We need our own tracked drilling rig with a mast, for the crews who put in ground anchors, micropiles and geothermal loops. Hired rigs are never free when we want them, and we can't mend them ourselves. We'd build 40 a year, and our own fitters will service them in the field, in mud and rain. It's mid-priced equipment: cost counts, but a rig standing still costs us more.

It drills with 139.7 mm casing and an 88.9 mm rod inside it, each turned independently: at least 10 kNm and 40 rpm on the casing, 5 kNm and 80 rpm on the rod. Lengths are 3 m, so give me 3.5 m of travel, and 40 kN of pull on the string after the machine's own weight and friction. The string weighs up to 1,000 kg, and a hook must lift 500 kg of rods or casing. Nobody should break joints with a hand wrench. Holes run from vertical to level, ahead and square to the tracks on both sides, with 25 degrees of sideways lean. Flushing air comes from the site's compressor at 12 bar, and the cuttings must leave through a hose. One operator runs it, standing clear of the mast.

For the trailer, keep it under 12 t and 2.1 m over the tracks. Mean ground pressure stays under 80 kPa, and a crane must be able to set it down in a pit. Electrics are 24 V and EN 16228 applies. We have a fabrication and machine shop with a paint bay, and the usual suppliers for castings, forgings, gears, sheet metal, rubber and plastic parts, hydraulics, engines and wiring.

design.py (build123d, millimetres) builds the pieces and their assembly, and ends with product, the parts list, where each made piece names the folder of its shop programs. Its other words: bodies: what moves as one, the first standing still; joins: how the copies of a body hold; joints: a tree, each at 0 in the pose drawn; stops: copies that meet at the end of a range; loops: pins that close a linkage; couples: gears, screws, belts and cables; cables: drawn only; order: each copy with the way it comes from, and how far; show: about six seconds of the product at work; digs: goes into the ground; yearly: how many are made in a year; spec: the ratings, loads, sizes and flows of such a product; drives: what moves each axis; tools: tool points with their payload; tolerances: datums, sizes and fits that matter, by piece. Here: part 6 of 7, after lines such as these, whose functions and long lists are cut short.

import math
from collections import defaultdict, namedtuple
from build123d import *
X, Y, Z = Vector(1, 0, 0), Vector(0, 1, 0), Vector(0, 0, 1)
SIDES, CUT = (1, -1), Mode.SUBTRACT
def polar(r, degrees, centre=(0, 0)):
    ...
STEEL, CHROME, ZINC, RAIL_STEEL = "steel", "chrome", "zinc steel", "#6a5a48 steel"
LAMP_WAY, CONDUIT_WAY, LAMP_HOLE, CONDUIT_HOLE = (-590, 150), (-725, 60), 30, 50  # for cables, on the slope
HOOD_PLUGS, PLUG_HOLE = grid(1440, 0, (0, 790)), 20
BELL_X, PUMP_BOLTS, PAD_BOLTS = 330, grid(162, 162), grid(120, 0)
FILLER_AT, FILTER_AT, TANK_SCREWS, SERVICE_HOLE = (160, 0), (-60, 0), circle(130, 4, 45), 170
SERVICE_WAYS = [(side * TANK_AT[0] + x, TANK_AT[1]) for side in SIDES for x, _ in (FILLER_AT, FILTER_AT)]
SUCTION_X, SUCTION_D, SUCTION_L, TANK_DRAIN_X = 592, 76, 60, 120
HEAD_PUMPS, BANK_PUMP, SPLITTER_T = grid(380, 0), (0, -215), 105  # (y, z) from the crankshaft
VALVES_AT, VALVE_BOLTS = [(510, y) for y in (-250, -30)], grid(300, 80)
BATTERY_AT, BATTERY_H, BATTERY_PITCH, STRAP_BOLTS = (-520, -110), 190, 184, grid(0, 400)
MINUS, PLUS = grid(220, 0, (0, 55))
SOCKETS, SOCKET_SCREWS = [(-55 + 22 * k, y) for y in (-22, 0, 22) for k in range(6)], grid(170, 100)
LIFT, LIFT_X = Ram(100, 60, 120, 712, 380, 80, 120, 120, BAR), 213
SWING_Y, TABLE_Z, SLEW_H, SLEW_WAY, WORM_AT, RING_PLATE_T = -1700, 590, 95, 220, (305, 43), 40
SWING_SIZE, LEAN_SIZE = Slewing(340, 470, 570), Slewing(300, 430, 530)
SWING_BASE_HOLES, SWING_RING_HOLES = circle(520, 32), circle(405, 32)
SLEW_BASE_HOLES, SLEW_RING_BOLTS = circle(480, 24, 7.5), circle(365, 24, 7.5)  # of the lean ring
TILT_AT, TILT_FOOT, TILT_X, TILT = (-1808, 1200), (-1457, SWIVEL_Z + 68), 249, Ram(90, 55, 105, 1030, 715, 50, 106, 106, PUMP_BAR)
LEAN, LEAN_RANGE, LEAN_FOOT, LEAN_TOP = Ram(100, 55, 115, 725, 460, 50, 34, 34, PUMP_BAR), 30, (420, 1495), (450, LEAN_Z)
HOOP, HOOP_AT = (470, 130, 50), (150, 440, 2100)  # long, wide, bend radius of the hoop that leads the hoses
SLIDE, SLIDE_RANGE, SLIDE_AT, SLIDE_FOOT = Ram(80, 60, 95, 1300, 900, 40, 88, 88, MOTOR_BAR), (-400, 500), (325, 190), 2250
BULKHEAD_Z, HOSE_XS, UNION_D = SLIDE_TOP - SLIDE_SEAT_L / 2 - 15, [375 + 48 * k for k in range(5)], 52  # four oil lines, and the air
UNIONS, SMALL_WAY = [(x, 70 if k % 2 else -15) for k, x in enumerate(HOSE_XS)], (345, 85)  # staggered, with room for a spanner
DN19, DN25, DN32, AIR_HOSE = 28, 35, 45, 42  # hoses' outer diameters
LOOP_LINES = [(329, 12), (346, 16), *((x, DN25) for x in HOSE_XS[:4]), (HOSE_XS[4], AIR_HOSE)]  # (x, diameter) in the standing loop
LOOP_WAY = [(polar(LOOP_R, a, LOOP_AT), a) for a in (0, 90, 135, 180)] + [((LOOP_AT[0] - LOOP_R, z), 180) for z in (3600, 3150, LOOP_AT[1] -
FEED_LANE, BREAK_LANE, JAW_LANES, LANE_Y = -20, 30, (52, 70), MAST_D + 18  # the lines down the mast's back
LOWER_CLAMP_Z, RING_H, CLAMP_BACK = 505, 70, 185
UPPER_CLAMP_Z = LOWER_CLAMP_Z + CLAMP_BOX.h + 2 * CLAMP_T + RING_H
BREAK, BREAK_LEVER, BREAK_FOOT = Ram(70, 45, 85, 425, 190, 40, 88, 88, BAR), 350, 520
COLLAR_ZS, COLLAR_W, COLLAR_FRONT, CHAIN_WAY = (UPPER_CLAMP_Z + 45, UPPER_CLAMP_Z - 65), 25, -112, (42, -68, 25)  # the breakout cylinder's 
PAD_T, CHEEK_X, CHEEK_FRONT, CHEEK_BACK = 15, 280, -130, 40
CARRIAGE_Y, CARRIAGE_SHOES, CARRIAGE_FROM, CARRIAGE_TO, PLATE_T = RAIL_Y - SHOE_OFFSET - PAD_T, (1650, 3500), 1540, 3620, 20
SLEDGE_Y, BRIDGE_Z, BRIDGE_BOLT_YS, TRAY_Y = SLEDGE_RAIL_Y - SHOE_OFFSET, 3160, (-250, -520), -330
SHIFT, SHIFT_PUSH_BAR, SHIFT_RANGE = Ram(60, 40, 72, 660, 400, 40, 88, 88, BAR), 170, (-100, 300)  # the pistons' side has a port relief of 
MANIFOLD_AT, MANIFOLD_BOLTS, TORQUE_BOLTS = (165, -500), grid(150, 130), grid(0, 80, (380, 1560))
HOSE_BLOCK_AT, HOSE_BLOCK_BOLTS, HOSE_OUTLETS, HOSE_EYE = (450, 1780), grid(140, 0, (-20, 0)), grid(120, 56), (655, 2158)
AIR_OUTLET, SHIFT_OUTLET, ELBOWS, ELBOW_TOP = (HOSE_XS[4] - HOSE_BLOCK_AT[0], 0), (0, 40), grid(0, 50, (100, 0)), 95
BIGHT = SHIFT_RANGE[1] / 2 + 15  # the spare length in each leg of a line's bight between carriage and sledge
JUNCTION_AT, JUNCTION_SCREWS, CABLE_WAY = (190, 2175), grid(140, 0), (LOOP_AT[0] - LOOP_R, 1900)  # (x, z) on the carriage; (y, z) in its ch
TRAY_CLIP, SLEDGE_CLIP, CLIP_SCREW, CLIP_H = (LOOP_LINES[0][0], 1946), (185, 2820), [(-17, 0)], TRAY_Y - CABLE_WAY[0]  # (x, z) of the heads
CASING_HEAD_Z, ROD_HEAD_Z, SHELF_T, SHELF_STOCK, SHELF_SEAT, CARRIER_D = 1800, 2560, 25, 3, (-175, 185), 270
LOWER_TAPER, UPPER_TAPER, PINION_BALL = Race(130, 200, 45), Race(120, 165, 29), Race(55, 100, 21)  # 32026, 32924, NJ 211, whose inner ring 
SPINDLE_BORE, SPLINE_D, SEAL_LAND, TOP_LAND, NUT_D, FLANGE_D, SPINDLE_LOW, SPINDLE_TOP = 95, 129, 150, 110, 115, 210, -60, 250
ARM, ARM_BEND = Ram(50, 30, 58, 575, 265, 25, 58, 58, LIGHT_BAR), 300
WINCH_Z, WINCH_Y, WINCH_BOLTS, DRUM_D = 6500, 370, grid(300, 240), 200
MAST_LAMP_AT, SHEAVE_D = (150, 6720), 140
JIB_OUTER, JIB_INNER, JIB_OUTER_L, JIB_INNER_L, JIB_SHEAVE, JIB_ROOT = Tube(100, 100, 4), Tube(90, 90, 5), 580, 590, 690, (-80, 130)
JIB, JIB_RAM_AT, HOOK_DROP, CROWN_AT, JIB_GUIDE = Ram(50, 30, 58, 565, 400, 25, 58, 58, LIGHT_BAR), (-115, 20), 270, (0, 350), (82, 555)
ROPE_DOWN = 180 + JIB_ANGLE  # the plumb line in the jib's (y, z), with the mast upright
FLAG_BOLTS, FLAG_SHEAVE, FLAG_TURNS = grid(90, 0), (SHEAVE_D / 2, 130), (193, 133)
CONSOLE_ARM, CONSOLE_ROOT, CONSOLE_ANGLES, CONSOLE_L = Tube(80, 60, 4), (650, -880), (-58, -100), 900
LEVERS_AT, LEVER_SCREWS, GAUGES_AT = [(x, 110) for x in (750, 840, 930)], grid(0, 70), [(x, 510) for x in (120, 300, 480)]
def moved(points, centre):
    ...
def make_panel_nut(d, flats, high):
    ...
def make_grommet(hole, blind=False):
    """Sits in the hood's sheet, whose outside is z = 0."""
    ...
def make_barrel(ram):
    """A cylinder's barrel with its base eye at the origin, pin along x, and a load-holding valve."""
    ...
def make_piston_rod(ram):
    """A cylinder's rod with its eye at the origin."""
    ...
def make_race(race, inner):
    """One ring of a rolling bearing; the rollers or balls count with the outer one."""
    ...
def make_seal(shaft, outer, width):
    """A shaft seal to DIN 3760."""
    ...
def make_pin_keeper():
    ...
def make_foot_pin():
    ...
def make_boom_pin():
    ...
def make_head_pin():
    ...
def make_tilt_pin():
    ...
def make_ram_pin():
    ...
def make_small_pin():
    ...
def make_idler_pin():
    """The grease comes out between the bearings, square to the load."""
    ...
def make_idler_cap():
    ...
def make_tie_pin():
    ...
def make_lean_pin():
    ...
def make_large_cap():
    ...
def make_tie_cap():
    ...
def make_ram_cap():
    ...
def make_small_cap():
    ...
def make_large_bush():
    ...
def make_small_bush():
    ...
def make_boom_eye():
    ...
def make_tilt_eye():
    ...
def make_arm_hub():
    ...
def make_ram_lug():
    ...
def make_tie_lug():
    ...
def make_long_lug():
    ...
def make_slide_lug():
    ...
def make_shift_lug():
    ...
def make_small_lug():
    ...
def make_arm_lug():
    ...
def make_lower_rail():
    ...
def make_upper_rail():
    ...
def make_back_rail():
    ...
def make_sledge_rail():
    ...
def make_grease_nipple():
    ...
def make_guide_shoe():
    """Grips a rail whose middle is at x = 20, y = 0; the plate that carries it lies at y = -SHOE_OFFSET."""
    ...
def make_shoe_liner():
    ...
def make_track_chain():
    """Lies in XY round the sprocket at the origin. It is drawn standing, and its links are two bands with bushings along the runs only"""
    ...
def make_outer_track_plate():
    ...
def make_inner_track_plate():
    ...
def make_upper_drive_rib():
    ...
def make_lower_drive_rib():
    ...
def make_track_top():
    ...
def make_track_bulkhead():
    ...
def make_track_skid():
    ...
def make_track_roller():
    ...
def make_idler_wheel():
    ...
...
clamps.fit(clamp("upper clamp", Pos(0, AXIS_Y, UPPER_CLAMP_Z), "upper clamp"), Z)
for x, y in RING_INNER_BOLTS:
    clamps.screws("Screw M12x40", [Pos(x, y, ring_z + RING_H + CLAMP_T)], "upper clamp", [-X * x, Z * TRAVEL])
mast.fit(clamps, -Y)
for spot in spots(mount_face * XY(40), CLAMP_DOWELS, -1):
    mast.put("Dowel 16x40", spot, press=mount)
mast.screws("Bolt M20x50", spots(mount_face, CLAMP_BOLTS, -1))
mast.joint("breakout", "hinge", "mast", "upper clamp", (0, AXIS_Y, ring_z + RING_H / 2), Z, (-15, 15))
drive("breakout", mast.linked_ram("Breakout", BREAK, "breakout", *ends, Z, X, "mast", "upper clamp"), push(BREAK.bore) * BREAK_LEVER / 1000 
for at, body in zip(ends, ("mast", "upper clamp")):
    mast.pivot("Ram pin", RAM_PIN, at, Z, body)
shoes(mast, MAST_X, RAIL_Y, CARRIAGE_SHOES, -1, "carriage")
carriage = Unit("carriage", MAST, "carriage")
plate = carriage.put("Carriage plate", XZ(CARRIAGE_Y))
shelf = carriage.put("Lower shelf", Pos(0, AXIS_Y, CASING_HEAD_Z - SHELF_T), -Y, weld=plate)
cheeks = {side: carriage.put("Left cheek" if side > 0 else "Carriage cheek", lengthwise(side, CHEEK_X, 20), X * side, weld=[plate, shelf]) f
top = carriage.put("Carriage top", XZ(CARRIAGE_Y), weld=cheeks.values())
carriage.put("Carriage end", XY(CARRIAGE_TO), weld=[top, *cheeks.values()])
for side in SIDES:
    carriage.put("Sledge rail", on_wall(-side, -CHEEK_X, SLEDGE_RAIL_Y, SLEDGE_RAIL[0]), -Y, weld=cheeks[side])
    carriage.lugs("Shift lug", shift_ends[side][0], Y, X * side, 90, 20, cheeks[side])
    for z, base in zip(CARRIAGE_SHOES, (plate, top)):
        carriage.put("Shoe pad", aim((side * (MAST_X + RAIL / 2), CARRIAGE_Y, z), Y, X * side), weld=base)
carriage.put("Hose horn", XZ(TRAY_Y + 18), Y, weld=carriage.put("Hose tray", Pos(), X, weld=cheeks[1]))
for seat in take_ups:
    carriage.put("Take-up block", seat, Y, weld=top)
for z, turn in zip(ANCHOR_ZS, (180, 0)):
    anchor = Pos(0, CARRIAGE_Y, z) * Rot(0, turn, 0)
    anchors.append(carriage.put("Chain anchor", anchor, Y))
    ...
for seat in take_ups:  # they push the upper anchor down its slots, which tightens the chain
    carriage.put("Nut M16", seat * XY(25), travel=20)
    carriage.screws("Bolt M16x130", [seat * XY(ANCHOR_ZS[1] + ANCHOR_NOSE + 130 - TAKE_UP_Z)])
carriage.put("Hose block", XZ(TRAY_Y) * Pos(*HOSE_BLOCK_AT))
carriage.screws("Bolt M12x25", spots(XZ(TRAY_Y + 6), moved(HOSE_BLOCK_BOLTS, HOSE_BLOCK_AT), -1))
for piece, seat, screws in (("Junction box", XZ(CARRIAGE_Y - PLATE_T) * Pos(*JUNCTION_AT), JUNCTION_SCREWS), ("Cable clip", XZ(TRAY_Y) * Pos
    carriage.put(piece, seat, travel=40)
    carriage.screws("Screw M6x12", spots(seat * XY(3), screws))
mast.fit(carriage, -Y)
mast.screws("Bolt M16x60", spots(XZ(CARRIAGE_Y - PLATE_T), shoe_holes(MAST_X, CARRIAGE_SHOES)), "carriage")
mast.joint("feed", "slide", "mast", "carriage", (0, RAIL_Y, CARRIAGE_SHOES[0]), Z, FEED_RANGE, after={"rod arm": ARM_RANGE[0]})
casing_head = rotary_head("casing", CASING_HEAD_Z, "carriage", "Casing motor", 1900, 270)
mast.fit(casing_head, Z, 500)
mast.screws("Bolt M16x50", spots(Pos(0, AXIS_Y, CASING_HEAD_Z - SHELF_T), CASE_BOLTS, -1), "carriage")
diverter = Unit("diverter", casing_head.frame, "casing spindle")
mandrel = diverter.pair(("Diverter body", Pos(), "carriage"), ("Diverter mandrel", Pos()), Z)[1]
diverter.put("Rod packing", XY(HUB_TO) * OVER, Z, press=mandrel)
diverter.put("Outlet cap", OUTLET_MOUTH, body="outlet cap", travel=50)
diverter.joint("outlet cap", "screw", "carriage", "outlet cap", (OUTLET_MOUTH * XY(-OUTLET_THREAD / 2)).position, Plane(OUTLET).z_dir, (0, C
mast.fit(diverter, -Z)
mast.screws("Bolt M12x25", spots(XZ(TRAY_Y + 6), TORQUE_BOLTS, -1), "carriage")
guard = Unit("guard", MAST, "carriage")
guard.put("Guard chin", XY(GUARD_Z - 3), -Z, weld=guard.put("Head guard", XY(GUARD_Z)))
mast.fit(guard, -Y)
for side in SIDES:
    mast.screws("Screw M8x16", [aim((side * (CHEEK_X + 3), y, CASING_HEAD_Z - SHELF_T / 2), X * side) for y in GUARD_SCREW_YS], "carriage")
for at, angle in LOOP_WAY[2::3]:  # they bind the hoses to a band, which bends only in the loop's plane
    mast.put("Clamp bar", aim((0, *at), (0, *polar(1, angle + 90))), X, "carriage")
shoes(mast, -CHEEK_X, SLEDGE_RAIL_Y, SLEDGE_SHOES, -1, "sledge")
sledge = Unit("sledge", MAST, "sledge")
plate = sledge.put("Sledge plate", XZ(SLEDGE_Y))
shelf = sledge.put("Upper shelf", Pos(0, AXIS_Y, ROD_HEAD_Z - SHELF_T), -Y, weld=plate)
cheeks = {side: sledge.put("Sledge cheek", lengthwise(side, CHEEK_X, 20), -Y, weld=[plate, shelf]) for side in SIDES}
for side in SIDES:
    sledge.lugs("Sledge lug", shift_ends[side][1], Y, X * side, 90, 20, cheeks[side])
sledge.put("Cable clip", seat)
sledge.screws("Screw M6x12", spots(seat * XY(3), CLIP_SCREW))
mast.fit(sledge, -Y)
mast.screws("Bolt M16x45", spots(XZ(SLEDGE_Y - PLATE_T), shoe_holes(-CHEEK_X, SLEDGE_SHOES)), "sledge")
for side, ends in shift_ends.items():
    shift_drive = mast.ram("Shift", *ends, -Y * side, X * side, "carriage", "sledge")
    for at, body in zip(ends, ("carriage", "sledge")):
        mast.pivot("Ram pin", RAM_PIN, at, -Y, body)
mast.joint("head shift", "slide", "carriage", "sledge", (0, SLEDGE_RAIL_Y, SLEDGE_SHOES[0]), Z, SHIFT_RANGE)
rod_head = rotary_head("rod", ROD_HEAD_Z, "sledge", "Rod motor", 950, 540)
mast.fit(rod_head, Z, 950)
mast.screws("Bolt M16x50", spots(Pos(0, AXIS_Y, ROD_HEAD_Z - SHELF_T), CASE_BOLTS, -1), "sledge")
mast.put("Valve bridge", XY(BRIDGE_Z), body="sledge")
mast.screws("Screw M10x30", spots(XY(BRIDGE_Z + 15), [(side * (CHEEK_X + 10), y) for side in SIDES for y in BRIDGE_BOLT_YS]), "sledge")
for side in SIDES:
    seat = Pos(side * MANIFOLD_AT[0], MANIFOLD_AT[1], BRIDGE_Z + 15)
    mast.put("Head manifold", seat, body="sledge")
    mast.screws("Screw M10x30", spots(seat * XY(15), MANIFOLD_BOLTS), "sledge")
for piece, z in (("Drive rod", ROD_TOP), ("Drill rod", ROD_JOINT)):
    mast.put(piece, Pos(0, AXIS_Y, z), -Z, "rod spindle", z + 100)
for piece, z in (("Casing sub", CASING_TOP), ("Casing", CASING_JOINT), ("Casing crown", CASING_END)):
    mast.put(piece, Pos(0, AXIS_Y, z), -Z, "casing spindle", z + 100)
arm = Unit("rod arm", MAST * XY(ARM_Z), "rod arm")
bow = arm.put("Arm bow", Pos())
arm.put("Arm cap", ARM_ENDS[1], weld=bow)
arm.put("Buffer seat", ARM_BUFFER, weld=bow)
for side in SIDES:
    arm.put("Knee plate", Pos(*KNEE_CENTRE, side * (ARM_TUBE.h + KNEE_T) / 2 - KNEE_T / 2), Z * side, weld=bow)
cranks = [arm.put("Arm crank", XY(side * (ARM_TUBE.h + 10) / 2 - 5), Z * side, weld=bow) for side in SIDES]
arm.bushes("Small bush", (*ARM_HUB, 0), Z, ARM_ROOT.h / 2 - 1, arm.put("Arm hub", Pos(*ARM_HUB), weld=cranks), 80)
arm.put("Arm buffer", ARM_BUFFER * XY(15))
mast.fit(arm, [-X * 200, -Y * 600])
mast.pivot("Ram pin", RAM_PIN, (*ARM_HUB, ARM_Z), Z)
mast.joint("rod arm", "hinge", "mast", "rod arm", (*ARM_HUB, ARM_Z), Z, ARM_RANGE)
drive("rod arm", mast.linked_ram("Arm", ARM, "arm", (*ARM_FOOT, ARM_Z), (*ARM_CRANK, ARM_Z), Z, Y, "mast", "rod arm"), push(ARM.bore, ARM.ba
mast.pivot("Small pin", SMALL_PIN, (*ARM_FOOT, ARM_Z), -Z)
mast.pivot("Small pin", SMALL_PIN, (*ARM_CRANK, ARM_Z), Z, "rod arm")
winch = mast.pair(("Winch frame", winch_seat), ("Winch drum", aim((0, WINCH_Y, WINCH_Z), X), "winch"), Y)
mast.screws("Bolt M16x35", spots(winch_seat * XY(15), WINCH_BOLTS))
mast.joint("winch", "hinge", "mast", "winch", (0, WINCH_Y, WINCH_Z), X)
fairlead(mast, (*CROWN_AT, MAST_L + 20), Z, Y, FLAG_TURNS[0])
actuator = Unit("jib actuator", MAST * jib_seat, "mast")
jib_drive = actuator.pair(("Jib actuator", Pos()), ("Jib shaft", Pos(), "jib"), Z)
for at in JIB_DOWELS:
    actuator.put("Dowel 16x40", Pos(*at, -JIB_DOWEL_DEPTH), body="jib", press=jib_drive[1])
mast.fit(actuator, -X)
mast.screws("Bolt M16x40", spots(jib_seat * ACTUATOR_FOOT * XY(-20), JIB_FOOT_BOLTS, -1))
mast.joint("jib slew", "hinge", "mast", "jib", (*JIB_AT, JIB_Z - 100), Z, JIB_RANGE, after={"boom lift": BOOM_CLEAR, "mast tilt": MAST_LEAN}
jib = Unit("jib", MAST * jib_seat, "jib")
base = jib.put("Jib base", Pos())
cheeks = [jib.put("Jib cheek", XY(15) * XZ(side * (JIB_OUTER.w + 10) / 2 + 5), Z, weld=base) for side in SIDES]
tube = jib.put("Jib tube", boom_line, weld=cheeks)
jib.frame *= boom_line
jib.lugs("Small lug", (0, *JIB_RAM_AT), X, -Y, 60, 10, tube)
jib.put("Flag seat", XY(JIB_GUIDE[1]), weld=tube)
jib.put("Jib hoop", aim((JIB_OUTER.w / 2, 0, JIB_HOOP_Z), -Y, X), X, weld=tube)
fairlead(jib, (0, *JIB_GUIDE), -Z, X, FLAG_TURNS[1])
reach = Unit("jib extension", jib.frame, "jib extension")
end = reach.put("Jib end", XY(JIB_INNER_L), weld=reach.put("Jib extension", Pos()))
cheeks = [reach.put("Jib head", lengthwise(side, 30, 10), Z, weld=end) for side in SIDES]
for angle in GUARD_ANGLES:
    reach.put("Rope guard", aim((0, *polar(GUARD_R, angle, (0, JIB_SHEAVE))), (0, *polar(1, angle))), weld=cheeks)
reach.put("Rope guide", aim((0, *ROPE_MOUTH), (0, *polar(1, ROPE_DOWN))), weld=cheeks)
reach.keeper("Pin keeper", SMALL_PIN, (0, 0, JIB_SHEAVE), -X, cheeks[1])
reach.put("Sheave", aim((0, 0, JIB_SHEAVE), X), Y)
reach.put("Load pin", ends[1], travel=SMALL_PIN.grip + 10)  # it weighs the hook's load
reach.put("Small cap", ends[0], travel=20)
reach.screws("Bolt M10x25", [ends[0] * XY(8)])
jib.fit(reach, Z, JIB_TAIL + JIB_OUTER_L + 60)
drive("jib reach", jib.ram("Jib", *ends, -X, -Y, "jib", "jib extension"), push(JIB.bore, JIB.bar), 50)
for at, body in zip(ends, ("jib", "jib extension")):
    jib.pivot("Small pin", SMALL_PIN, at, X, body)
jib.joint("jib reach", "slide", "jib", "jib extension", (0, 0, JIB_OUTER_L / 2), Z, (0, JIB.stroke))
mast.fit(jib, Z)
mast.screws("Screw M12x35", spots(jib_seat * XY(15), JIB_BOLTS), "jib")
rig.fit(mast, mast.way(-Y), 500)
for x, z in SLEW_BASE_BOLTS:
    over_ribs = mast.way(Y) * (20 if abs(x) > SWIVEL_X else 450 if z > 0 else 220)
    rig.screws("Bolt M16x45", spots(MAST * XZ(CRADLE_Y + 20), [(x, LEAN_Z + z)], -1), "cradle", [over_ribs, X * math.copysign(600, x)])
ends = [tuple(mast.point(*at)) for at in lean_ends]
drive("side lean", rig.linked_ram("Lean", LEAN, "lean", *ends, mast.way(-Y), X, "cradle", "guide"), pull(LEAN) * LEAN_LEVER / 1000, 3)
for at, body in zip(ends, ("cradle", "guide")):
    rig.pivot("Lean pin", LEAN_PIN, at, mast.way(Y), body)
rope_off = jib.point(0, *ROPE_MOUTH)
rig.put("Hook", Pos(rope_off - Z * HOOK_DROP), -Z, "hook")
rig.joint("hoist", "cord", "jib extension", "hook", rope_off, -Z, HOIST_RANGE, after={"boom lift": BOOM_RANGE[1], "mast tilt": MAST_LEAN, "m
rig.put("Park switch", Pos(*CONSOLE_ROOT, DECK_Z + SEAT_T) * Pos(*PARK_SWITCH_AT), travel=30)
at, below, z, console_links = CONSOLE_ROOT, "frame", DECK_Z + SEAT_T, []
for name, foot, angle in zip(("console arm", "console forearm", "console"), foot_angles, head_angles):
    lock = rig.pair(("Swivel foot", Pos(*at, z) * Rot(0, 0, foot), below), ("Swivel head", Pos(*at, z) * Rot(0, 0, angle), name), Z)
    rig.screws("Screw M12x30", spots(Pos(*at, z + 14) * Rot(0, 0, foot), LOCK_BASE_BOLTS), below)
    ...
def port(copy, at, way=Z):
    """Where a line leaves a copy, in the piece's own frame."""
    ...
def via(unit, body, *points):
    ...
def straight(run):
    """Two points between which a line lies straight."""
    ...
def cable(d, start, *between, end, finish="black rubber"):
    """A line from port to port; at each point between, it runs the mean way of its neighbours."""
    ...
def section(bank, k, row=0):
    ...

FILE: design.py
def ram_ports(copy, ram, side=0):
    """For the hose and the sensor's lead, on top of a cylinder's valve or on one side of it."""
    return [port(copy, (0.3 * ram.bore * side, ram.barrel / 2 + (14 if side else 25), 1.5 * ram.pin + run), X * side if side else Y) for run in (80, 110)]

def service(bank, k, ends, *between, d=16, row=0, aside=Vector(0.7, 0, 0.7)):
    """A hose from a bank's section to its cylinder or motor, and beside it the lead of that unit's sensor."""
    cable(d, section(bank, k, row), *between, end=ends[0])
    beside = [(body, at + aside * (d / 2 + 4), *way) for run in between for body, at, *way in run]
    cable(6, port(f"Valve bank-{bank}", (VALVE_PORTS[2 * k][0], 0, 128)), beside, end=ends[1])


def pump_port(at, across, up, run, way):
    return port("Pump stack-1", (at[0] + across, at[1] + up, run), way)


def deck(*points):
    return via(rig, "frame", *points)


def along(*points, body="mast"):
    return via(mast, body, *points)


def bank_end(bank, end, y, z=45):
    """A port in the plate at a bank's -X end (end -1) or +X end (end 1)."""
    return port(f"Valve bank-{bank}", (135 * end, y, z), X * end)


def socket(k):
    return port("Socket plate-1", (*SOCKETS[k], 24))


# Power pack
cable(SUCTION_D + 10, port("Suction valve-1", (0, 0, 90)), end=pump_port(BANK_PUMP, 85, 0, SUCTION_X - BELL_X, X))
cable(12, port("Tank head-2", (0, -85, 45), -Y), deck((-380, 760, 1670), (-240, 520, 1680)), end=port("Engine-1", (-205, 0, 465)))
cable(8, port("Engine-1", (-300, 30, 465)), deck((-330, 540, 1680), (-540, 800, 1690), (-580, 930, 1687)), end=port("Tank head-2", (-85, 0, 45), -X))
cable(60, port("Engine-1", (90, 235, 280), X), deck((190, 695, 1415)), end=port("Silencer-1", (215, -150, 130), Y), finish=STEEL)
cable(DN25, pump_port(BANK_PUMP, -85, 0, 170, -X), deck((540, 220, 965), (610, 90, 1040)), end=port("Valve bank-2", (125, 28, 120)))
cable(DN25, bank_end(2, -1, -25, 66), deck((250, -150, 856)), end=bank_end(1, -1, -25, 66))
cable(DN32, bank_end(1, -1, 25, 45), deck((190, -260, 835), (90, -150, 835), (190, -20, 825)), end=bank_end(2, -1, 0, 35))
cable(DN32, port("Valve bank-2", (125, -25, 120)), deck((700, -30, 1200), (640, -20, 1450), (200, 100, 1620), (-450, 215, 1700)), end=port("Cooler-1", (0, -220, 760)))
cable(DN32, port("Cooler-1", (0, 220, 760)), straight(deck((-440, 700, 1740), (120, 700, 1720))), end=port("Tank head-1", (0, -85, 45), -Y))
for y, z in ((-60, 345), (60, 345)):
    cable(36, port("Engine-1", (-370, y, z), -X), end=port("Cooler-1", (55, 2 * y, 730), X))

# Tracks, jacks and boom. What goes beyond the boom runs along its sides, from pin to pin.
jack_ports = [[port(f"Jack barrel-{k + 1}", (-72, -30 * side, z), -Y * side) for z in (355, 390)] for k, side in enumerate(SIDES + SIDES[::-1])]
for k, side in enumerate(SIDES):
    to_hole = deck((380, 60, 1060), (305, 250, 850), (305, 680, 820), (200, 775, 830), (60 - 90 * k, 765, 760))
    cable(25, section(2, k), to_hole, deck((side * 150, 830, 560), (side * 312, 880, 520), (side * 430, 900, 400)), end=port(f"Travel motor-{k + 1}", (-60, 0, -190), -X))
    service(2, 2 + k, jack_ports[2 + k], to_hole, deck((side * 120, 1000, 600), (side * 200, 1250, 600)), straight(deck((side * 220, 1312, 680), (side * 220, 1312, 780))), deck((side * 400, 1350, 850), (side * 590, 1360, 825)))
    out = deck((380, -90, 1060), (side * 200, -270, 900)) + straight(deck((side * 316, -420, 830), (side * 316, -560, 830)))
    service(2, 4 + k, jack_ports[k], out, deck((side * 420, -1000, 810), (side * 560, -1150, 750), (side * 800, -1200, 790)))
    service(1, k, ram_ports(f"Lift barrel-{k + 1}", LIFT), deck((330, -280, 1030), (side * 230, -400, 850), (side * 235, -560, 600), (side * LIFT_X, -730, 610)))
    on_boom = deck((350, -300, 1070), (side * 170, -400, 850)) + via(rig, "boom", (side * 200, -600, 700), (side * 200, -1100, 670)) + via(rig, "boom head", (side * 200, -1240, 720))
    service(1, 2 + k, ram_ports(f"Tilt barrel-{k + 1}", TILT), on_boom, via(rig, "swivel", (side * 90, -1400, 830), (side * 60, -1550, 950), (side * 60, -1350, 1080), (side * 180, -1180, 960)))
    worm = [port("Slew housing-1", (side * (WORM_AT[0] + 40), -260, WORM_AT[1]), X * side), port("Slew housing-1", (WORM_AT[0] + 29, 205, WORM_AT[1]), X)]
    cable(16, section(1, 4, k), on_boom, via(rig, "boom head", (side * 330, -1340, 790), (side * 390, -1480, 740), (side * 430, -1850, 650)), end=worm[0])
    if side > 0:
        cable(6, port("Valve bank-1", (60, 0, 128)), on_boom, via(rig, "boom head", (330, -1340, 775), (400, -1450, 700)), end=worm[1])
        service(1, 5, ram_ports("Lean barrel-1", LEAN, -1), on_boom, via(rig, "swivel", (120, -1400, 840), (20, -1620, 870), (60, -1560, 1050)), along((260, 720, 1900), (480, 560, 1680), body="cradle"))


# To the mast. The first bight pays out for boom, swing and tilt, and the second, above the hoop, for slide and lean.
def to_mast(x, up=0):
    bight = deck((x - 40, -600, 1020 + up), (x - 40, -1000, 905 + up), (x, -1400, 825 + up)) + along((x, 760 + up, 1470 + up), (x, 500 + up, 1600 + up), body="cradle")
    hoop = straight(along((x, 478 + up, HOOP_AT[2] - 100), (x, 478 + up, HOOP_AT[2] + 30), body="cradle"))
    return bight + hoop + along((x, 1030 + 2 * up, 2620), body="cradle") + along((x, 1030 + 2 * up, 3080 + up), body="guide")


def standing_loop(x):
    """It rolls up the mast at half the carriage's speed. All seven lines run 2.9 m from the bulkhead to the hose tray, and at the top of the feed
    0.1 m is still straight there. It is drawn riding on the carriage"""
    return [("carriage", mast.point(x, *at), mast.way((0, *polar(1, angle + 90)))) for at, angle in LOOP_WAY]


def coupling(x):
    return port("Hose block-1", (x - HOSE_BLOCK_AT[0], 115, 32), Y)


def bight(a, b, z, way, body):
    """A half turn from the leg at a to that at b, both (x, y), that stands (way 1) or hangs (-1) from z. It rolls by half the head shift, and is drawn riding on one body"""
    a, b = Vector(*a, z), Vector(*b, z)
    return [(body, mast.point(*at), mast.way(heading)) for at, heading in ((a, Z * way), ((a + b + Z * way * (b - a).length) / 2, b - a), (b, -Z * way))]


def union(k, end):
    return port(f"Bulkhead union-{k + 1}", (0, 0, 15 + 70 * end), Z * end)


for k, x in enumerate(HOSE_XS[:4]):
    if k < 2:
        start, run = pump_port(HEAD_PUMPS[0], -90, 20, 160 + 60 * k, -X), deck((x + 20, -200, 1170))
    else:
        start, run = pump_port(HEAD_PUMPS[1], 0, 90, 140 + 60 * k, Y), straight(deck((470 + 60 * k, 500, 1350), (470 + 60 * k, 300, 1350))) + deck((x + 20, -200, 1200))
    cable(DN25, start, run, to_mast(x), along((x + 40, 250, 3280)), end=union(k, -1))
    cable(DN25, union(k, 1), standing_loop(x), end=coupling(x))
x = HOSE_XS[4]
cable(AIR_HOSE, port("Air valve-1", (-50, 0, 60), -X), deck((490, -740, 860), (x - 40, -1000, 905), (x - 25, -1400, 885)), to_mast(x)[3:], along((x + 40, 250, 3280)), end=union(4, -1))  # it rides over the oil lines, clear of the jack's upright
bend = (HOSE_EYE[1] - HOSE_BLOCK_AT[1]) / 2
horn = along(((x + HOSE_EYE[0]) / 2, TRAY_Y + 15 + bend, HOSE_BLOCK_AT[1] + bend), body="carriage")
horn += [("carriage", mast.point(HOSE_EYE[0], *polar(135, a, (TRAY_Y + 12, HOSE_EYE[1] + 135))), mast.way((0, *polar(1, a - 90)))) for a in (-90, -180)]
arch = along((680, -470, 2760), (930, -450, 3330), (740, -445, 3620), (423, -420, 3525), (120, -440, 3530), (0, -520, 3300), body="sledge")
cable(AIR_HOSE, union(4, 1), standing_loop(x), end=coupling(x))
cable(AIR_HOSE, port("Hose block-1", (*AIR_OUTLET, -25), -Z), horn, arch, end=port("Flushing swivel-1", (0, 0, 290)))
for k, (d, y) in enumerate(((DN25, -28), (DN32, 25))):
    cable(d, port("Valve bank-1", (125, y, 120)), deck((625, -340 + y, 1090)), to_mast(HOSE_XS[1 + k], 48), along((300 + 50 * k, 700, 3520), (60 + y, 330, 3800)), end=bank_end(3, -1, y, 70))
    cable(d, bank_end(3, 1, y, 70), end=bank_end(4, -1, y, 70))
outlets = [port("Hose block-1", (*at, 85)) for at in HOSE_OUTLETS]
cable(DN25, outlets[0], along((400, -650, 1870), (335, -715, 2170), (158, -760, 2295), (-47, -770, 2335), (-170, -758, 2328), (-258, -742, 2290), (-290, -720, 2215), (-255, -698, 2142), (-180, -682, 2118), body="carriage"), end=port("Speed valve-1", (-65, -10, 135), -X))
cable(DN25, outlets[1], along((390, -560, 1850), (385, -625, 1990), (350, -645, 2150), (230, -660, 2235), body="carriage"), end=port("Speed valve-1", (65, 0, 240), X))
for k, side in enumerate(SIDES):
    for (x, y), crest, port_y in (((17, -20), (116, -640), -35), ((48, 12), (136, -576), 35)):  # they bow out, 18 clear of the rod head's flange at its lowest
        cable(DN19, port("Speed valve-1", (side * x, y, 290)), along((side * crest[0], crest[1], 2378), body="carriage"), end=port(f"Casing motor-{k + 1}", (0, port_y, 260)))
for k, side in enumerate(SIDES):
    leg, elbow = (505 + 15 * k, -570 + 50 * k), moved(ELBOWS, MANIFOLD_AT)[k]
    rise = along((510, -630 + 55 * k, 1980), body="carriage") + [("carriage", mast.point(*leg, 2700), mast.way(Z))]
    cable(DN25, outlets[2 + k], rise, bight(leg, elbow, BRIDGE_Z + 15 + ELBOW_TOP + BIGHT, 1, "sledge"), end=port("Head manifold-1", (*ELBOWS[k], ELBOW_TOP)))
    for y in SIDES:
        cable(DN19, port(f"Head manifold-{k + 1}", (28 * y, -120, 55), -Y), [("sledge", mast.point(side * 170 + 28 * y, -702, 3148), mast.way(-Z)), ("sledge", mast.point(side * 175 + 14 * y, -622, 3066), mast.way(Y))], end=port(f"Rod motor-{k + 1}", (0, 35 * y, 235)))
for side in SIDES:  # the first manifold hands both lines on to the second, so that the two motors lie in parallel
    cable(DN19, port("Head manifold-1", (-30, 45 * side, 195)), along((-15, MANIFOLD_AT[1] + 90 * side, 3460 - 15 * side), body="sledge"), end=port("Head manifold-2", (30 * side, 45 * side, 195)))
to_loop = [along((440, 330, 3950), (450, 240, 3640), (390, 110, 3570)) + straight(along((SMALL_WAY[0] + dx, SMALL_WAY[1], BULKHEAD_Z - 40), (SMALL_WAY[0] + dx, SMALL_WAY[1], BULKHEAD_Z + 40))) + standing_loop(x) for dx, (x, _) in zip((-9, 7), LOOP_LINES)]
shift_ports = [ram_ports(f"Shift barrel-{k}", SHIFT) for k in (1, 2)]
cable(16, section(3, 5), along((250, 470, 4200)), to_loop[1], end=coupling(LOOP_LINES[1][0]))
cable(16, port("Hose block-1", (*SHIFT_OUTLET, 85)), along((465, -485, 1880), (505, -490, 2060), body="carriage"), end=shift_ports[0][0])
cable(16, shift_ports[0][1], along((490, -465, 2220), (430, -420, 2295), (280, -400, 2320), (0, -320, 2340), (-250, -380, 2340), (-480, -335, 2290), body="carriage"), end=shift_ports[1][0])


# On the mast
def behind_mast(x):
    return along((x, 490, 4030), (x, 380, 3880)) + straight(along((x, LANE_Y, 3690), (x, LANE_Y, 980))) + [("mast", mast.point(x, LANE_Y + COLLAR_W + 4, COLLAR_ZS[0] + 15), mast.way(-Z))]


for side in SIDES:
    for row, (z, body) in enumerate(((LOWER_CLAMP_Z, "mast"), (UPPER_CLAMP_Z, "upper clamp"))):
        lane, jaw = side * JAW_LANES[row], 2 * row + 1 + ((side > 0) == (row == 0))
        cable(16, section(3, row, side > 0), behind_mast(lane), along((side * 220, 240 + 15 * row, 715 + 45 * row), (side * 600, 0, z + 100)), along((side * 620, -400, z + 40), body=body), end=port(f"Jaw barrel-{jaw}", (35, 0, -34), -Z))
cable(16, section(3, 2), behind_mast(BREAK_LANE), along((150, 285, 745), (340, 235, 805), (380, 60, 780)), end=ram_ports("Breakout barrel-1", BREAK)[0])
service(3, 3, [port("Feed motor-1", (52, 0, 330), X), port("Feed motor-1", (29, 0, 415), X)], behind_mast(FEED_LANE), along((70, 255, 640), (400, 260, 380)), d=DN25, aside=X + mast.way(Z))
service(3, 4, ram_ports("Slide barrel-1", SLIDE), along((200, 500, 4150), (330, 800, 3500)), along((600, 900, 2950), (620, 300, 2700), (520, 190, 2420), body="guide"))
service(4, 2, ram_ports("Arm barrel-1", ARM, -1), along((0, 470, 4640), (-140, 320, 4740), (-200, 270, 4950), (-300, 365, 5130)))
rises = [along((lane + 15, 460, 4720), (lane + 15, 300, 4860), (lane + 15, 240, 5050), (lane, 285, 5600), (lane + 150, 240, 6150)) for lane in (90, 60, 30)]
past_winch = [along((lane + 180, 170, 6500), (lane + 110, 230, 6900), (-100, 240, 7350)) for lane in (60, 30)]
service(4, 3, [port("Winch frame-1", (x, 45, WINCH_H), Y) for x in (275, 310)], rises[0], along((290, 300, 6330)), d=20)
service(4, 4, [port("Jib actuator-1", (x, 0, -330), -Z) for x in (0, 30)], rises[1], past_winch[0], along((-240, 215, 7560)))
service(4, 5, ram_ports("Jib barrel-1", JIB, 1), rises[2], past_winch[1], along((-250, 340, 7680), (-320, 360, 7950)), via(jib, "jib", (-120, -170, 80)))
coil = via(jib, "jib", *((*polar(22, 90 * k, (-80, 50)), 290 + 6 * k) for k in range(33)))  # a coiled lead, which gives the jib's reach
cable(6, ram_ports("Jib barrel-1", JIB, 1)[1], via(jib, "jib", (-62, -100, 190), (-60, -10, 270)), coil, via(jib, "jib extension", (-85, 100, 520), (-125, 40, JIB_SHEAVE - 60)), end=port("Load pin-1", (0, 0, 36)))


# Winch rope, and the tag that warns of the rod arm
def through_fairlead(k, wrap, way):
    """The rope's way up the swivel and wrap degrees round the sheave; way -1 is the other way."""
    stations = [((0, -30), 180), *((polar(SHEAVE_D / 2, a, FLAG_SHEAVE), a) for a in (180, 180 - wrap))]
    return [port(f"Flag head-{k}", (x, 0, z), Vector(math.sin(math.radians(a)), 0, -math.cos(math.radians(a))) * way) for (x, z), a in stations[::way]]


rope = through_fairlead(1, 50, 1), through_fairlead(2, 17, -1)
over = [("jib extension", jib.point(0, *polar(SHEAVE_D / 2, a, (0, JIB_SHEAVE))), jib.way((0, *polar(1, a + 90)))) for a in (5, 65, ROPE_DOWN - 90)]
cable(8, ("mast", mast.point(0, WINCH_Y + DRUM_D / 2 + 4, WINCH_Z), mast.way(Z)), *rope, over, end=("jib extension", rope_off, -over[-1][2]), finish=STEEL)
cable(8, ("jib extension", rope_off, -Z), end=port("Hook-1", (0, 0, 0)), finish=STEEL)
tag = port("Arm cap-1", (0, 0, 6))
cable(16, tag, end=("rod arm", tag[1] + tag[2] * 70 - Z * 130, Z), finish="red rubber")

# Wiring
switch = port("Isolator-1", (0, 0, -45), -Z)
minus, plus = ([port(battery, (*at, BATTERY_H + 18)) for battery in batteries] for at in (MINUS, PLUS))
cable(14, minus[0], deck((-410, -110, 1100)), end=plus[1])
cable(14, minus[1], deck((-560, 110, 1080), (-330, 170, 1060)), end=port("Engine-1", (-300, -150, 0), -Y))
cable(8, minus[1], deck((-600, -80, 1200), (-520, -330, 1320)), end=socket(17))
for d, y in ((14, -40), (8, -80)):
    cable(d, port("Terminal fuses-1", (0, y, 40)), deck((-540, -200 - y / 2, 1250), (-430, -320, 1400), (-415, -345, 1460)), end=switch, finish="red rubber")
cable(14, switch, deck((-400, -335, 1450), (-380, -250, 1300), (-330, -30, 1110), (-150, 170, 1090)), end=port("Engine-1", (0, -190, -20), -X), finish="red rubber")
cable(8, switch, deck((-410, -360, 1440), (-425, -420, 1290)), end=socket(5), finish="red rubber")
cable(6, socket(4), deck((-450, -400, 1300), (-430, -360, 1440)), end=port("Sounder-1", (0, 0, -35), -Z))
cable(8, socket(0), deck((-580, -370, 1330)), via(hood, "frame", (ON_SLOPE * Pos(*LAMP_WAY)).position), end=port("Work lamp-1", (0, 35, 65), Y))
cable(8, socket(12), deck((-500, -250, 1350), (-200, 300, 1740), (110, 780, 1760)), end=port("Beacon-1", (0, 0, 0), -Z))
cable(8, socket(13), deck((-440, -290, 1300), (-280, 130, 1380)), end=port("Engine-1", (-280, -115, 345), -Y))
for k, (x, _) in enumerate(SERVICE_WAYS[::2]):
    cable(6, socket(14 + k), deck((-470, -260, 1330), (-250, 290, 1720), (x - 80 * (x > 0), 790, 1765)), end=port(f"Filler-{k + 1}", (0, -48, 45), -Y))
across = deck((-380, -390, 1300), (-200, -380, 1150), (250, -330, 1120))
cable(8, socket(6), across, deck((600, -400, 1130)), end=port("Stop button-1", (0, 0, -45), -Z))
for bank, (x, y) in enumerate(VALVES_AT, 1):
    cable(12, socket(6 + bank), across, deck((320, y + 72, 940)), end=port(f"Valve bank-{bank}", (-117, 72, 60), -X))
cable(10, socket(9), across, deck((380, 0, 1280), (480, 180, 1340)), end=pump_port(HEAD_PUMPS[0], 0, 130, 170, Y))
cable(8, pump_port(HEAD_PUMPS[0], 45, 110, 170, X), end=pump_port(HEAD_PUMPS[1], -45, 110, 170, -X))
cable(6, socket(1), across[:1], deck((-200, -250, 1100)), end=port("Inclinometer-1", (0, 0, 34)))
cable(6, socket(16), across, deck((560, -480, 1020), (610, -570, 1030)), end=port("Air valve-1", (0, 0, 160)))
cable(6, socket(2), across, deck((590, -480, 980), (620, -660, 900)), end=port("Park switch-1", (0, 15, 25), Y))
conduit = via(hood, "frame", (-520, -428, 1305), (-650, -400, 1300), (ON_SLOPE * Pos(*CONDUIT_WAY)).position, (-680, -580, 1370), (-430, -660, 1305), (-340, -720, 1270))
conduit += via(rig, "swivel", (150, -1130, 950))
cable(24, socket(3), conduit, to_mast(HOSE_XS[0], 48)[2:], along((260, 680, 3560), (240, 320, 3960)), end=port("Valve bank-3", (-100, 90, 60), Y))
cable(12, port("Valve bank-3", (100, 90, 60), Y), along((200, 280, 4380)), end=port("Valve bank-4", (-100, 90, 60), Y))
cable(8, port("Valve bank-4", (100, -90, 60), -Y), along((-105, 230, 4800), (-100, 225, 5100), (-90, 275, 5600), (-200, 230, 6200), (-240, 215, 6700), (-300, 190, 6820)), end=port("Work lamp-2", (0, 35, 65), Y))
clips = [[port(f"Cable clip-{k}", (0, 0, CLIP_H), Y * way)] for k, way in ((1, -1), (2, 1))]
inward = [("carriage", mast.point(CHEEK_X + 5, *CABLE_WAY), mast.way(-X))] + along((222, -285, 1910), (230, -150, 1990), body="carriage")
cable(12, port("Valve bank-3", (20, 90, 60), Y), along((300, 330, 4150)), to_loop[0], clips[0], inward, end=port("Junction box-1", (40, -65, 30), -Y))
legs = [(JUNCTION_AT[0] - 40, y) for y in (CARRIAGE_Y - PLATE_T - 30, -240)]
to_sledge = bight(*legs, JUNCTION_AT[1] - 65 - BIGHT, -1, "carriage") + [("sledge", mast.point(*legs[1], ROD_HEAD_Z), mast.way(Z))]
cable(12, port("Junction box-1", (-40, -65, 30), -Y), to_sledge, clips[1], along((185, -315, 3170), body="sledge"), end=port("Head manifold-1", (20, 80, 100), Y))
cable(8, port("Head manifold-1", (-58, 60, 100), -X), along((0, -420, 3290), body="sledge"), end=port("Head manifold-2", (58, 60, 100), X))
cable(6, port("Head manifold-2", (30, 80, 100), Y), along((-60, -340, 3170), (0, -370, 2950), body="sledge"), end=port("Speed sensor-2", (0, 0, 35)))
cable(6, port("Junction box-1", (-30, 0, 70)), along((100, -210, 2170), (20, -350, 2120), body="carriage"), end=port("Speed sensor-1", (0, 0, 35)))
cable(6, port("Junction box-1", (30, 0, 70)), along((260, -400, 2150), (258, -570, 2140), (170, -648, 2140), body="carriage"), end=port("Speed valve-1", (65, 10, 150), X))
for piece, at, way, k in (("Relay board", (0, -36, 17), Z, 2), ("Controller", (0, 38, 62), Z, 3), ("Safety relay", (-12, -10, 60), -X, 4)):
    cable(10, port(f"{piece}-1", at, way), end=port("Socket plate-1", (*SOCKETS[k], -22), -Z))
cable(6, port("Relay board-1", (50, 38, 17)), end=port("Safety relay-1", (-12, 38, 60), -X))

# Console: levers, stop button, lamp and the gauges' lines
arm_run = [station for name, at, angle, z in console_links for station in via(rig, name, (*at, z + 30), (*polar(250, angle, at), z + 10), (*polar(CONSOLE_L - 280, angle, at), z + 15))]
window = via(console, "console", (-215, 240, 320), (-215, 80, 110), (-130, -60, -50), (-10, -100, -90), (110, -110, 40), (220, 10, 130))
for k, (d, end, last) in enumerate(((16, port("Lever-1", (0, 0, -50), -Z), (650, 110, 90)), (12, port("Stop button-2", (0, 0, -45), -Z), (740, 225, 90)))):
    cable(d, socket(10 + k), across[:2], deck((250, -540, 1000), (480, -740, 980)), [(body, at + Z * 18 * k) for body, at in arm_run + window], via(console, "console", last), end=end)
taps = [[port("Valve bank-1", (-128, -40, 120))], [pump_port(HEAD_PUMPS[0], -90, -20, 190, -X)], [pump_port(HEAD_PUMPS[1], -90, -20, 190, -X), *deck((520, 420, 1280), (480, 200, 1300))]]
for k, ((x, z), (tap, *run)) in enumerate(zip(GAUGES_AT, taps)):  # feed, casing head and rod head
    cable(8, tap, run, deck((400 + 10 * k, -330, 1110), (450, -520, 1140), (480, -620, 1060), (540, -760, 1020)), [(body, at + Z * (34 + 9 * k)) for body, at in arm_run + window], via(console, "console", (x, 120, z - 80)), end=port(f"Gauge-{k + 1}", (0, 0, -32), -Z))
for k in (1, 2):
    cable(8, port(f"Lever-{k}", (0, 0, -50), -Z), via(console, "console", (LEVERS_AT[k][0] - 45, LEVERS_AT[k][1], 140)), end=port(f"Lever-{k + 1}", (0, 0, -50), -Z))
cable(8, (*window[1], Z), via(console, "console", (-80, 40, 560)), end=port("Desk lamp-1", (-12, 0, 25), -X))

def copies(name, piece):
    return [place * piece for place in places[name]]


if __name__ == "__main__":
    assembly = Compound(children=[
        *copies("Foot pin", make_foot_pin()),  # Foot pin
        *copies("Boom pin", make_boom_pin()),  # Boom pin
        *copies("Head pin", make_head_pin()),  # Head pin
        *copies("Tilt pin", make_tilt_pin()),  # Tilt pin
        *copies("Ram pin", make_ram_pin()),  # Ram pin
        *copies("Small pin", make_small_pin()),  # Small pin
        *copies("Idler pin", make_idler_pin()),  # Idler pin
        *copies("Tie pin", make_tie_pin()),  # Tie pin
        *copies("Lean pin", make_lean_pin()),  # Lean pin
        *copies("Large cap", make_large_cap()),  # Large cap
        *copies("Idler cap", make_idler_cap()),  # Idler cap
        *copies("Tie cap", make_tie_cap()),  # Tie cap
        *copies("Ram cap", make_ram_cap()),  # Ram cap
        *copies("Small cap", make_small_cap()),  # Small cap
        *copies("Pin keeper", make_pin_keeper()),  # Pin keeper
        *copies("Boom keeper", make_pin_keeper()),  # Boom keeper
        *copies("Large bush", make_large_bush()),  # Large bush
        *copies("Small bush", make_small_bush()),  # Small bush
        *copies("Boom eye", make_boom_eye()),  # Boom eye
        *copies("Tilt eye", make_tilt_eye()),  # Tilt eye
        *copies("Arm hub", make_arm_hub()),  # Arm hub
        *copies("Ram lug", make_ram_lug()),  # Ram lug
        *copies("Tie lug", make_tie_lug()),  # Tie lug
        *copies("Long lug", make_long_lug()),  # Long lug
        *copies("Slide lug", make_slide_lug()),  # Slide lug
        *copies("Small lug", make_small_lug()),  # Small lug
        *copies("Shift lug", make_shift_lug()),  # Shift lug
        *copies("Sledge lug", make_shift_lug()),  # Sledge lug
        *copies("Arm lug", make_arm_lug()),  # Arm lug
        *copies("Lower rail", make_lower_rail()),  # Lower rail
        *copies("Upper rail", make_upper_rail()),  # Upper rail
        *copies("Back rail", make_back_rail()),  # Back rail
        *copies("Sledge rail", make_sledge_rail()),  # Sledge rail
        *copies("Grease nipple", make_grease_nipple()),  # Grease nipple
        *copies("Guide shoe", make_guide_shoe()),  # Guide shoe
        *copies("Shoe liner", make_shoe_liner()),  # Shoe liner
        *copies("Lift barrel", make_barrel(LIFT)),  # Lift barrel
        *copies("Lift rod", make_piston_rod(LIFT)),  # Lift rod
        *copies("Tilt barrel", make_barrel(TILT)),  # Tilt barrel
        *copies("Tilt rod", make_piston_rod(TILT)),  # Tilt rod
        *copies("Lean barrel", make_barrel(LEAN)),  # Lean barrel
        *copies("Lean rod", make_piston_rod(LEAN)),  # Lean rod
        *copies("Slide barrel", make_barrel(SLIDE)),  # Slide barrel
        *copies("Slide rod", make_piston_rod(SLIDE)),  # Slide rod
        *copies("Breakout barrel", make_barrel(BREAK)),  # Breakout barrel
        *copies("Breakout rod", make_piston_rod(BREAK)),  # Breakout rod
        *copies("Shift barrel", make_barrel(SHIFT)),  # Shift barrel
        *copies("Shift rod", make_piston_rod(SHIFT)),  # Shift rod
        *copies("Arm barrel", make_barrel(ARM)),  # Arm barrel
        *copies("Arm rod", make_piston_rod(ARM)),  # Arm rod
        *copies("Jib barrel", make_barrel(JIB)),  # Jib barrel
        *copies("Jib rod", make_piston_rod(JIB)),  # Jib rod
        *copies("Track chain", make_track_chain()),  # Track chain
        *copies("Outer track plate", make_outer_track_plate()),  # Outer track plate
        *copies("Inner track plate", make_inner_track_plate()),  # Inner track plate
        *copies("Upper drive rib", make_upper_drive_rib()),  # Upper drive rib
        *copies("Lower drive rib", make_lower_drive_rib()),  # Lower drive rib
        *copies("Track top", make_track_top()),  # Track top
        *copies("Track bulkhead", make_track_bulkhead()),  # Track bulkhead
        *copies("Track skid", make_track_skid()),  # Track skid
        *copies("Track roller", make_track_roller()),  # Track roller
        *copies("Idler wheel", make_idler_wheel()),  # Idler wheel
        *copies("Idler yoke", make_idler_yoke()),  # Idler yoke
        *copies("Track adjuster", make_track_adjuster()),  # Track adjuster
        *copies("Travel motor", make_travel_motor()),  # Travel motor
        *copies("Travel hub", make_travel_hub()),  # Travel hub
        *copies("Track sprocket", make_track_sprocket()),  # Track sprocket
        *copies("Chassis side", make_chassis_side()),  # Chassis side
        *copies("Chassis bulkhead", make_chassis_bulkhead()),  # Chassis bulkhead
        *copies("Foot web", make_foot_web()),  # Foot web
        *copies("Foot boss", make_foot_boss()),  # Foot boss
        *copies("Belly plate", make_belly_plate()),  # Belly plate
        *copies("Track stub", make_track_stub()),  # Track stub
        *copies("Stub flange", make_stub_flange()),  # Stub flange
        *copies("Deck rib", make_deck_rib()),  # Deck rib
        *copies("Horn rib", make_horn_rib()),  # Horn rib
        *copies("Horn", make_horn()),  # Horn
        *copies("Horn sleeve", make_horn_sleeve()),  # Horn sleeve
        *copies("Horn cap", make_horn_cap()),  # Horn cap
        *copies("Outrigger", make_outrigger()),  # Outrigger
        *copies("Outrigger flange", make_outrigger_flange()),  # Outrigger flange
        *copies("Outrigger rib", make_outrigger_rib()),  # Outrigger rib
        *copies("Jack upright", make_jack_upright()),  # Jack upright
        *copies("Tail beam", make_tail_beam()),  # Tail beam
        *copies("Tail weight", make_tail_weight()),  # Tail weight
        *copies("Rest post", make_rest_post()),  # Rest post
        *copies("Rest bar", make_rest_bar()),  # Rest bar
        *copies("Rest seat", make_rest_seat()),  # Rest seat
        *copies("Lifting eye", make_lifting_eye()),  # Lifting eye
        *copies("Lashing eye", make_lashing_eye()),  # Lashing eye
        *copies("Rest cap", make_rest_cap()),  # Rest cap
        *copies("Rest pad", make_rest_pad()),  # Rest pad
        *copies("Deck", make_deck()),  # Deck
        *copies("Jack barrel", make_jack_barrel()),  # Jack barrel
        *copies("Jack rod", make_jack_rod()),  # Jack rod
        *copies("Jack pad", make_jack_pad()),  # Jack pad
        *copies("Pad keeper", make_pad_keeper()),  # Pad keeper
        *copies("Hood frame", make_hood_frame()),  # Hood frame
        *copies("Hood roof", make_hood_roof()),  # Hood roof
        *copies("Hood back", make_hood_back()),  # Hood back
        *copies("Hood front", make_hood_front()),  # Hood front
        *copies("Hood sill", make_hood_sill()),  # Hood sill
        *copies("Hood shelf", make_hood_shelf()),  # Hood shelf
        *copies("Shelf end", make_shelf_end()),  # Shelf end
        *copies("Side panel", make_side_panel()),  # Side panel
        *copies("Door", make_door()),  # Door
        *copies("Louvre rail", make_louvre_rail()),  # Louvre rail
        *copies("Louvre slat", make_louvre_slat()),  # Louvre slat
        *copies("Hinge leaf", make_hinge_leaf()),  # Hinge leaf
        *copies("Door leaf", make_door_leaf()),  # Door leaf
        *copies("Latch body", make_latch_body()),  # Latch body
        *copies("Latch key", make_latch_key()),  # Latch key
        *copies("Latch tongue", make_latch_tongue()),  # Latch tongue
        *copies("Box base", make_box_base()),  # Box base
        *copies("Box wrap", make_box_wrap()),  # Box wrap
        *copies("Box side", make_box_side()),  # Box side
        *copies("Isolator", make_isolator()),  # Isolator
        *copies("Sounder", make_sounder()),  # Sounder
        *copies("Stop button", make_stop_button()),  # Stop button
        *copies("Panel nut", make_panel_nut(22, 27, 4)),  # Panel nut
        *copies("Lamp grommet", make_grommet(LAMP_HOLE)),  # Lamp grommet
        *copies("Conduit grommet", make_grommet(CONDUIT_HOLE)),  # Conduit grommet
        *copies("Blind grommet", make_grommet(SERVICE_HOLE, True)),  # Blind grommet
        *copies("Hood plug", make_grommet(PLUG_HOLE, True)),  # Hood plug
        *copies("Post foot", make_post_foot()),  # Post foot
        *copies("Slope post", make_slope_post()),  # Slope post
        *copies("Post collar", make_post_collar()),  # Post collar
        *copies("Lamp post", make_lamp_post()),  # Lamp post
        *copies("Work lamp", make_work_lamp()),  # Work lamp
        *copies("Desk lamp", make_desk_lamp()),  # Desk lamp
        *copies("Beacon", make_beacon()),  # Beacon
        *copies("Engine", make_engine()),  # Engine
        *copies("Engine mount", make_engine_mount()),  # Engine mount
        *copies("Pump stack", make_pump_stack()),  # Pump stack
        *copies("Silencer", make_silencer()),  # Silencer
        *copies("Air filter", make_air_filter()),  # Air filter
        *copies("Cooler", make_cooler()),  # Cooler
        *copies("Tank base", make_tank_base()),  # Tank base
        *copies("Tank shell", make_tank_shell()),  # Tank shell
        *copies("Suction shell", make_suction_shell()),  # Suction shell
        *copies("Suction stub", make_suction_stub()),  # Suction stub
        *copies("Suction valve", make_suction_valve()),  # Suction valve
        *copies("Drain boss", make_drain_boss()),  # Drain boss
        *copies("Tank top", make_tank_top()),  # Tank top
        *copies("Tank baffle", make_tank_baffle()),  # Tank baffle
        *copies("Filler", make_filler()),  # Filler
        *copies("Tank head", make_tank_head()),  # Tank head
        *copies("Valve bank", make_valve_bank()),  # Valve bank
        *copies("Air valve", make_air_valve()),  # Air valve
        *copies("Battery", make_battery()),  # Battery
        *copies("Terminal fuses", make_terminal_fuses()),  # Terminal fuses
        *copies("Battery frame", make_battery_frame()),  # Battery frame
        *copies("Battery strap", make_battery_strap()),  # Battery strap
        *copies("Cabinet", make_cabinet()),  # Cabinet
        *copies("Socket plate", make_socket_plate()),  # Socket plate
        *copies("Cabinet lid", make_cabinet_lid()),  # Cabinet lid
        *copies("Relay board", make_relay_board()),  # Relay board
        *copies("Controller", make_controller()),  # Controller
        *copies("Safety relay", make_safety_relay()),  # Safety relay
        *copies("Inclinometer", make_inclinometer()),  # Inclinometer
        *copies("Boom tube", make_boom_tube()),  # Boom tube
        *copies("Boom cheek", make_boom_cheek()),  # Boom cheek
        *copies("Boom cap", make_boom_cap()),  # Boom cap
        *copies("Link tube", make_link_tube()),  # Link tube
        *copies("Link cheek", make_link_cheek()),  # Link cheek
        *copies("Head lug", make_head_lug()),  # Head lug
        *copies("Swing table", make_swing_table()),  # Swing table
        *copies("Slew housing", make_slew_housing()),  # Slew housing
        *copies("Slew ring", make_slew_ring(SWING_SIZE, SWING_RING_HOLES)),  # Slew ring
        *copies("Lean ring", make_lean_ring()),  # Lean ring
        *copies("Lean race", make_slew_ring(LEAN_SIZE, SLEW_RING_BOLTS)),  # Lean race
        *copies("Swivel base", make_swivel_base()),  # Swivel base
        *copies("Swivel side", make_swivel_side()),  # Swivel side
        *copies("Swivel web", make_swivel_web()),  # Swivel web
        *copies("Cradle plate", make_cradle_plate()),  # Cradle plate
        *copies("Cradle rib", make_cradle_rib()),  # Cradle rib
        *copies("Cradle web", make_cradle_web()),  # Cradle web
        *copies("Cradle top", make_cradle_top()),  # Cradle top
        *copies("Cradle lug", make_cradle_lug()),  # Cradle lug
        *copies("Lean arm", make_lean_arm()),  # Lean arm
        *copies("Lean fork", make_lean_fork()),  # Lean fork
        *copies("Fork block", make_fork_block()),  # Fork block
        *copies("Hose hoop", make_hose_hoop()),  # Hose hoop
        *copies("Guide plate", make_guide_plate()),  # Guide plate
        *copies("Guide flange", make_guide_flange()),  # Guide flange
        *copies("Lower beam", make_lower_beam()),  # Lower beam
        *copies("Hose strap", make_hose_strap()),  # Hose strap
        *copies("Upper beam", make_upper_beam()),  # Upper beam
        *copies("Splice flange", make_splice_flange()),  # Splice flange
        *copies("Foot cheek", make_foot_cheek()),  # Foot cheek
        *copies("Nose web", make_nose_web()),  # Nose web
        *copies("Mast foot", make_mast_foot()),  # Mast foot
        *copies("Clamp mount", make_clamp_mount()),  # Clamp mount
        *copies("Breakout bracket", make_breakout_bracket()),  # Breakout bracket
        *copies("Rest foot", make_rest_foot()),  # Rest foot
        *copies("Rest sole", make_rest_sole()),  # Rest sole
        *copies("Slide seat", make_slide_seat()),  # Slide seat
        *copies("Slide strap", make_slide_strap()),  # Slide strap
        *copies("Wear strip", make_wear_strip()),  # Wear strip
        *copies("Hose bulkhead", make_hose_bulkhead()),  # Hose bulkhead
        *copies("Bulkhead union", make_bulkhead_union()),  # Bulkhead union
        *copies("Union nut", make_panel_nut(UNION_D, 65, 10)),  # Union nut
        *copies("Head cheek", make_head_cheek()),  # Head cheek
        *copies("Rail stop", make_rail_stop()),  # Rail stop
        *copies("Mast cap", make_mast_cap()),  # Mast cap
        *copies("Chain guard", make_chain_guard()),  # Chain guard
        *copies("Valve seat", make_valve_seat()),  # Valve seat
        *copies("Winch seat", make_winch_seat()),  # Winch seat
        *copies("Feed chain", make_feed_chain()),  # Feed chain
        *copies("Feed sprocket", make_feed_sprocket()),  # Feed sprocket
        *copies("Feed idler", make_feed_idler()),  # Feed idler
        *copies("Feed motor", make_feed_motor()),  # Feed motor
        *copies("Feed shaft", make_feed_shaft()),  # Feed shaft
        *copies("Feed bearing", make_feed_bearing()),  # Feed bearing
        *copies("Clamp deck", make_clamp_deck()),  # Clamp deck
        *copies("Clamp box", make_clamp_box()),  # Clamp box
        *copies("Clamp end", make_clamp_end()),  # Clamp end
        *copies("Clamp back", make_clamp_back()),  # Clamp back
        *copies("Clamp web", make_clamp_web()),  # Clamp web
        *copies("Jaw barrel", make_jaw_barrel()),  # Jaw barrel
        *copies("Jaw ram", make_jaw_ram()),  # Jaw ram
        *copies("Jaw holder", make_jaw_holder()),  # Jaw holder
        *copies("Jaw die", make_jaw_die()),  # Jaw die
        *copies("Clamp ring", make_clamp_ring()),  # Clamp ring
        *copies("Clamp race", make_clamp_race()),  # Clamp race
        *copies("Carriage plate", make_carriage_plate()),  # Carriage plate
        *copies("Carriage top", make_carriage_top()),  # Carriage top
        *copies("Shoe pad", make_shoe_pad()),  # Shoe pad
        *copies("Carriage end", make_carriage_end()),  # Carriage end
        *copies("Chain anchor", make_chain_anchor()),  # Chain anchor
        *copies("Chain pin", make_chain_pin()),  # Chain pin
        *copies("Take-up block", make_take_up_block()),  # Take-up block
        *copies("Lower shelf", make_lower_shelf()),  # Lower shelf
        *copies("Upper shelf", make_upper_shelf()),  # Upper shelf
        *copies("Carriage cheek", make_carriage_cheek()),  # Carriage cheek
        *copies("Left cheek", make_left_cheek()),  # Left cheek
        *copies("Sledge plate", make_sledge_plate()),  # Sledge plate
        *copies("Sledge cheek", make_sledge_cheek()),  # Sledge cheek
        *copies("Valve bridge", make_valve_bridge()),  # Valve bridge
        *copies("Head manifold", make_head_manifold()),  # Head manifold
        *copies("Hose tray", make_hose_tray()),  # Hose tray
        *copies("Hose horn", make_hose_horn()),  # Hose horn
        *copies("Hose block", make_hose_block()),  # Hose block
        *copies("Junction box", make_junction_box()),  # Junction box
        *copies("Cable clip", make_cable_clip()),  # Cable clip
        *copies("Clamp bar", make_clamp_bar()),  # Clamp bar
        *copies("Head housing", make_head_housing()),  # Head housing
        *copies("Head cover", make_head_cover()),  # Head cover
        *copies("Spindle", make_spindle()),  # Spindle
        *copies("Gear wheel", make_gear_wheel()),  # Gear wheel
        *copies("Pinion", make_pinion()),  # Pinion
        *copies("Preload sleeve", make_preload_sleeve()),  # Preload sleeve
        *copies("Wheel spacer", make_wheel_spacer()),  # Wheel spacer
        *copies("Spindle nut", make_spindle_nut()),  # Spindle nut
        *copies("Seal carrier", make_seal_carrier()),  # Seal carrier
        *copies("Spindle cap", make_spindle_cap()),  # Spindle cap
        *copies("Drive flange", make_drive_flange()),  # Drive flange
        *copies("Lower cone", make_race(LOWER_TAPER, True)),  # Lower cone
        *copies("Lower cup", make_race(LOWER_TAPER, False)),  # Lower cup
        *copies("Upper cone", make_race(UPPER_TAPER, True)),  # Upper cone
        *copies("Upper cup", make_race(UPPER_TAPER, False)),  # Upper cup
        *copies("Pinion inner ring", make_race(PINION_BALL, True)),  # Pinion inner ring
        *copies("Pinion outer ring", make_race(PINION_BALL, False)),  # Pinion outer ring
        *copies("Lower seal", make_seal(SEAL_LAND, 180, 15)),  # Lower seal
        *copies("Upper seal", make_seal(TOP_LAND, 130, 12)),  # Upper seal
        *copies("Casing motor", make_orbital_motor(230)),  # Casing motor
        *copies("Casing motor shaft", make_motor_shaft()),  # Casing motor shaft
        *copies("Rod motor", make_orbital_motor(205)),  # Rod motor
        *copies("Rod motor shaft", make_motor_shaft()),  # Rod motor shaft
        *copies("Speed valve", make_speed_valve()),  # Speed valve
        *copies("Speed sensor", make_speed_sensor()),  # Speed sensor
        *copies("Oil pot", make_oil_pot()),  # Oil pot
        *copies("Bleed plug", make_bleed_plug()),  # Bleed plug
        *copies("Drain plug", make_drain_plug()),  # Drain plug
        *copies("Flushing swivel", make_flushing_swivel()),  # Flushing swivel
        *copies("Swivel stem", make_swivel_stem()),  # Swivel stem
        *copies("Saver sub", make_saver_sub()),  # Saver sub
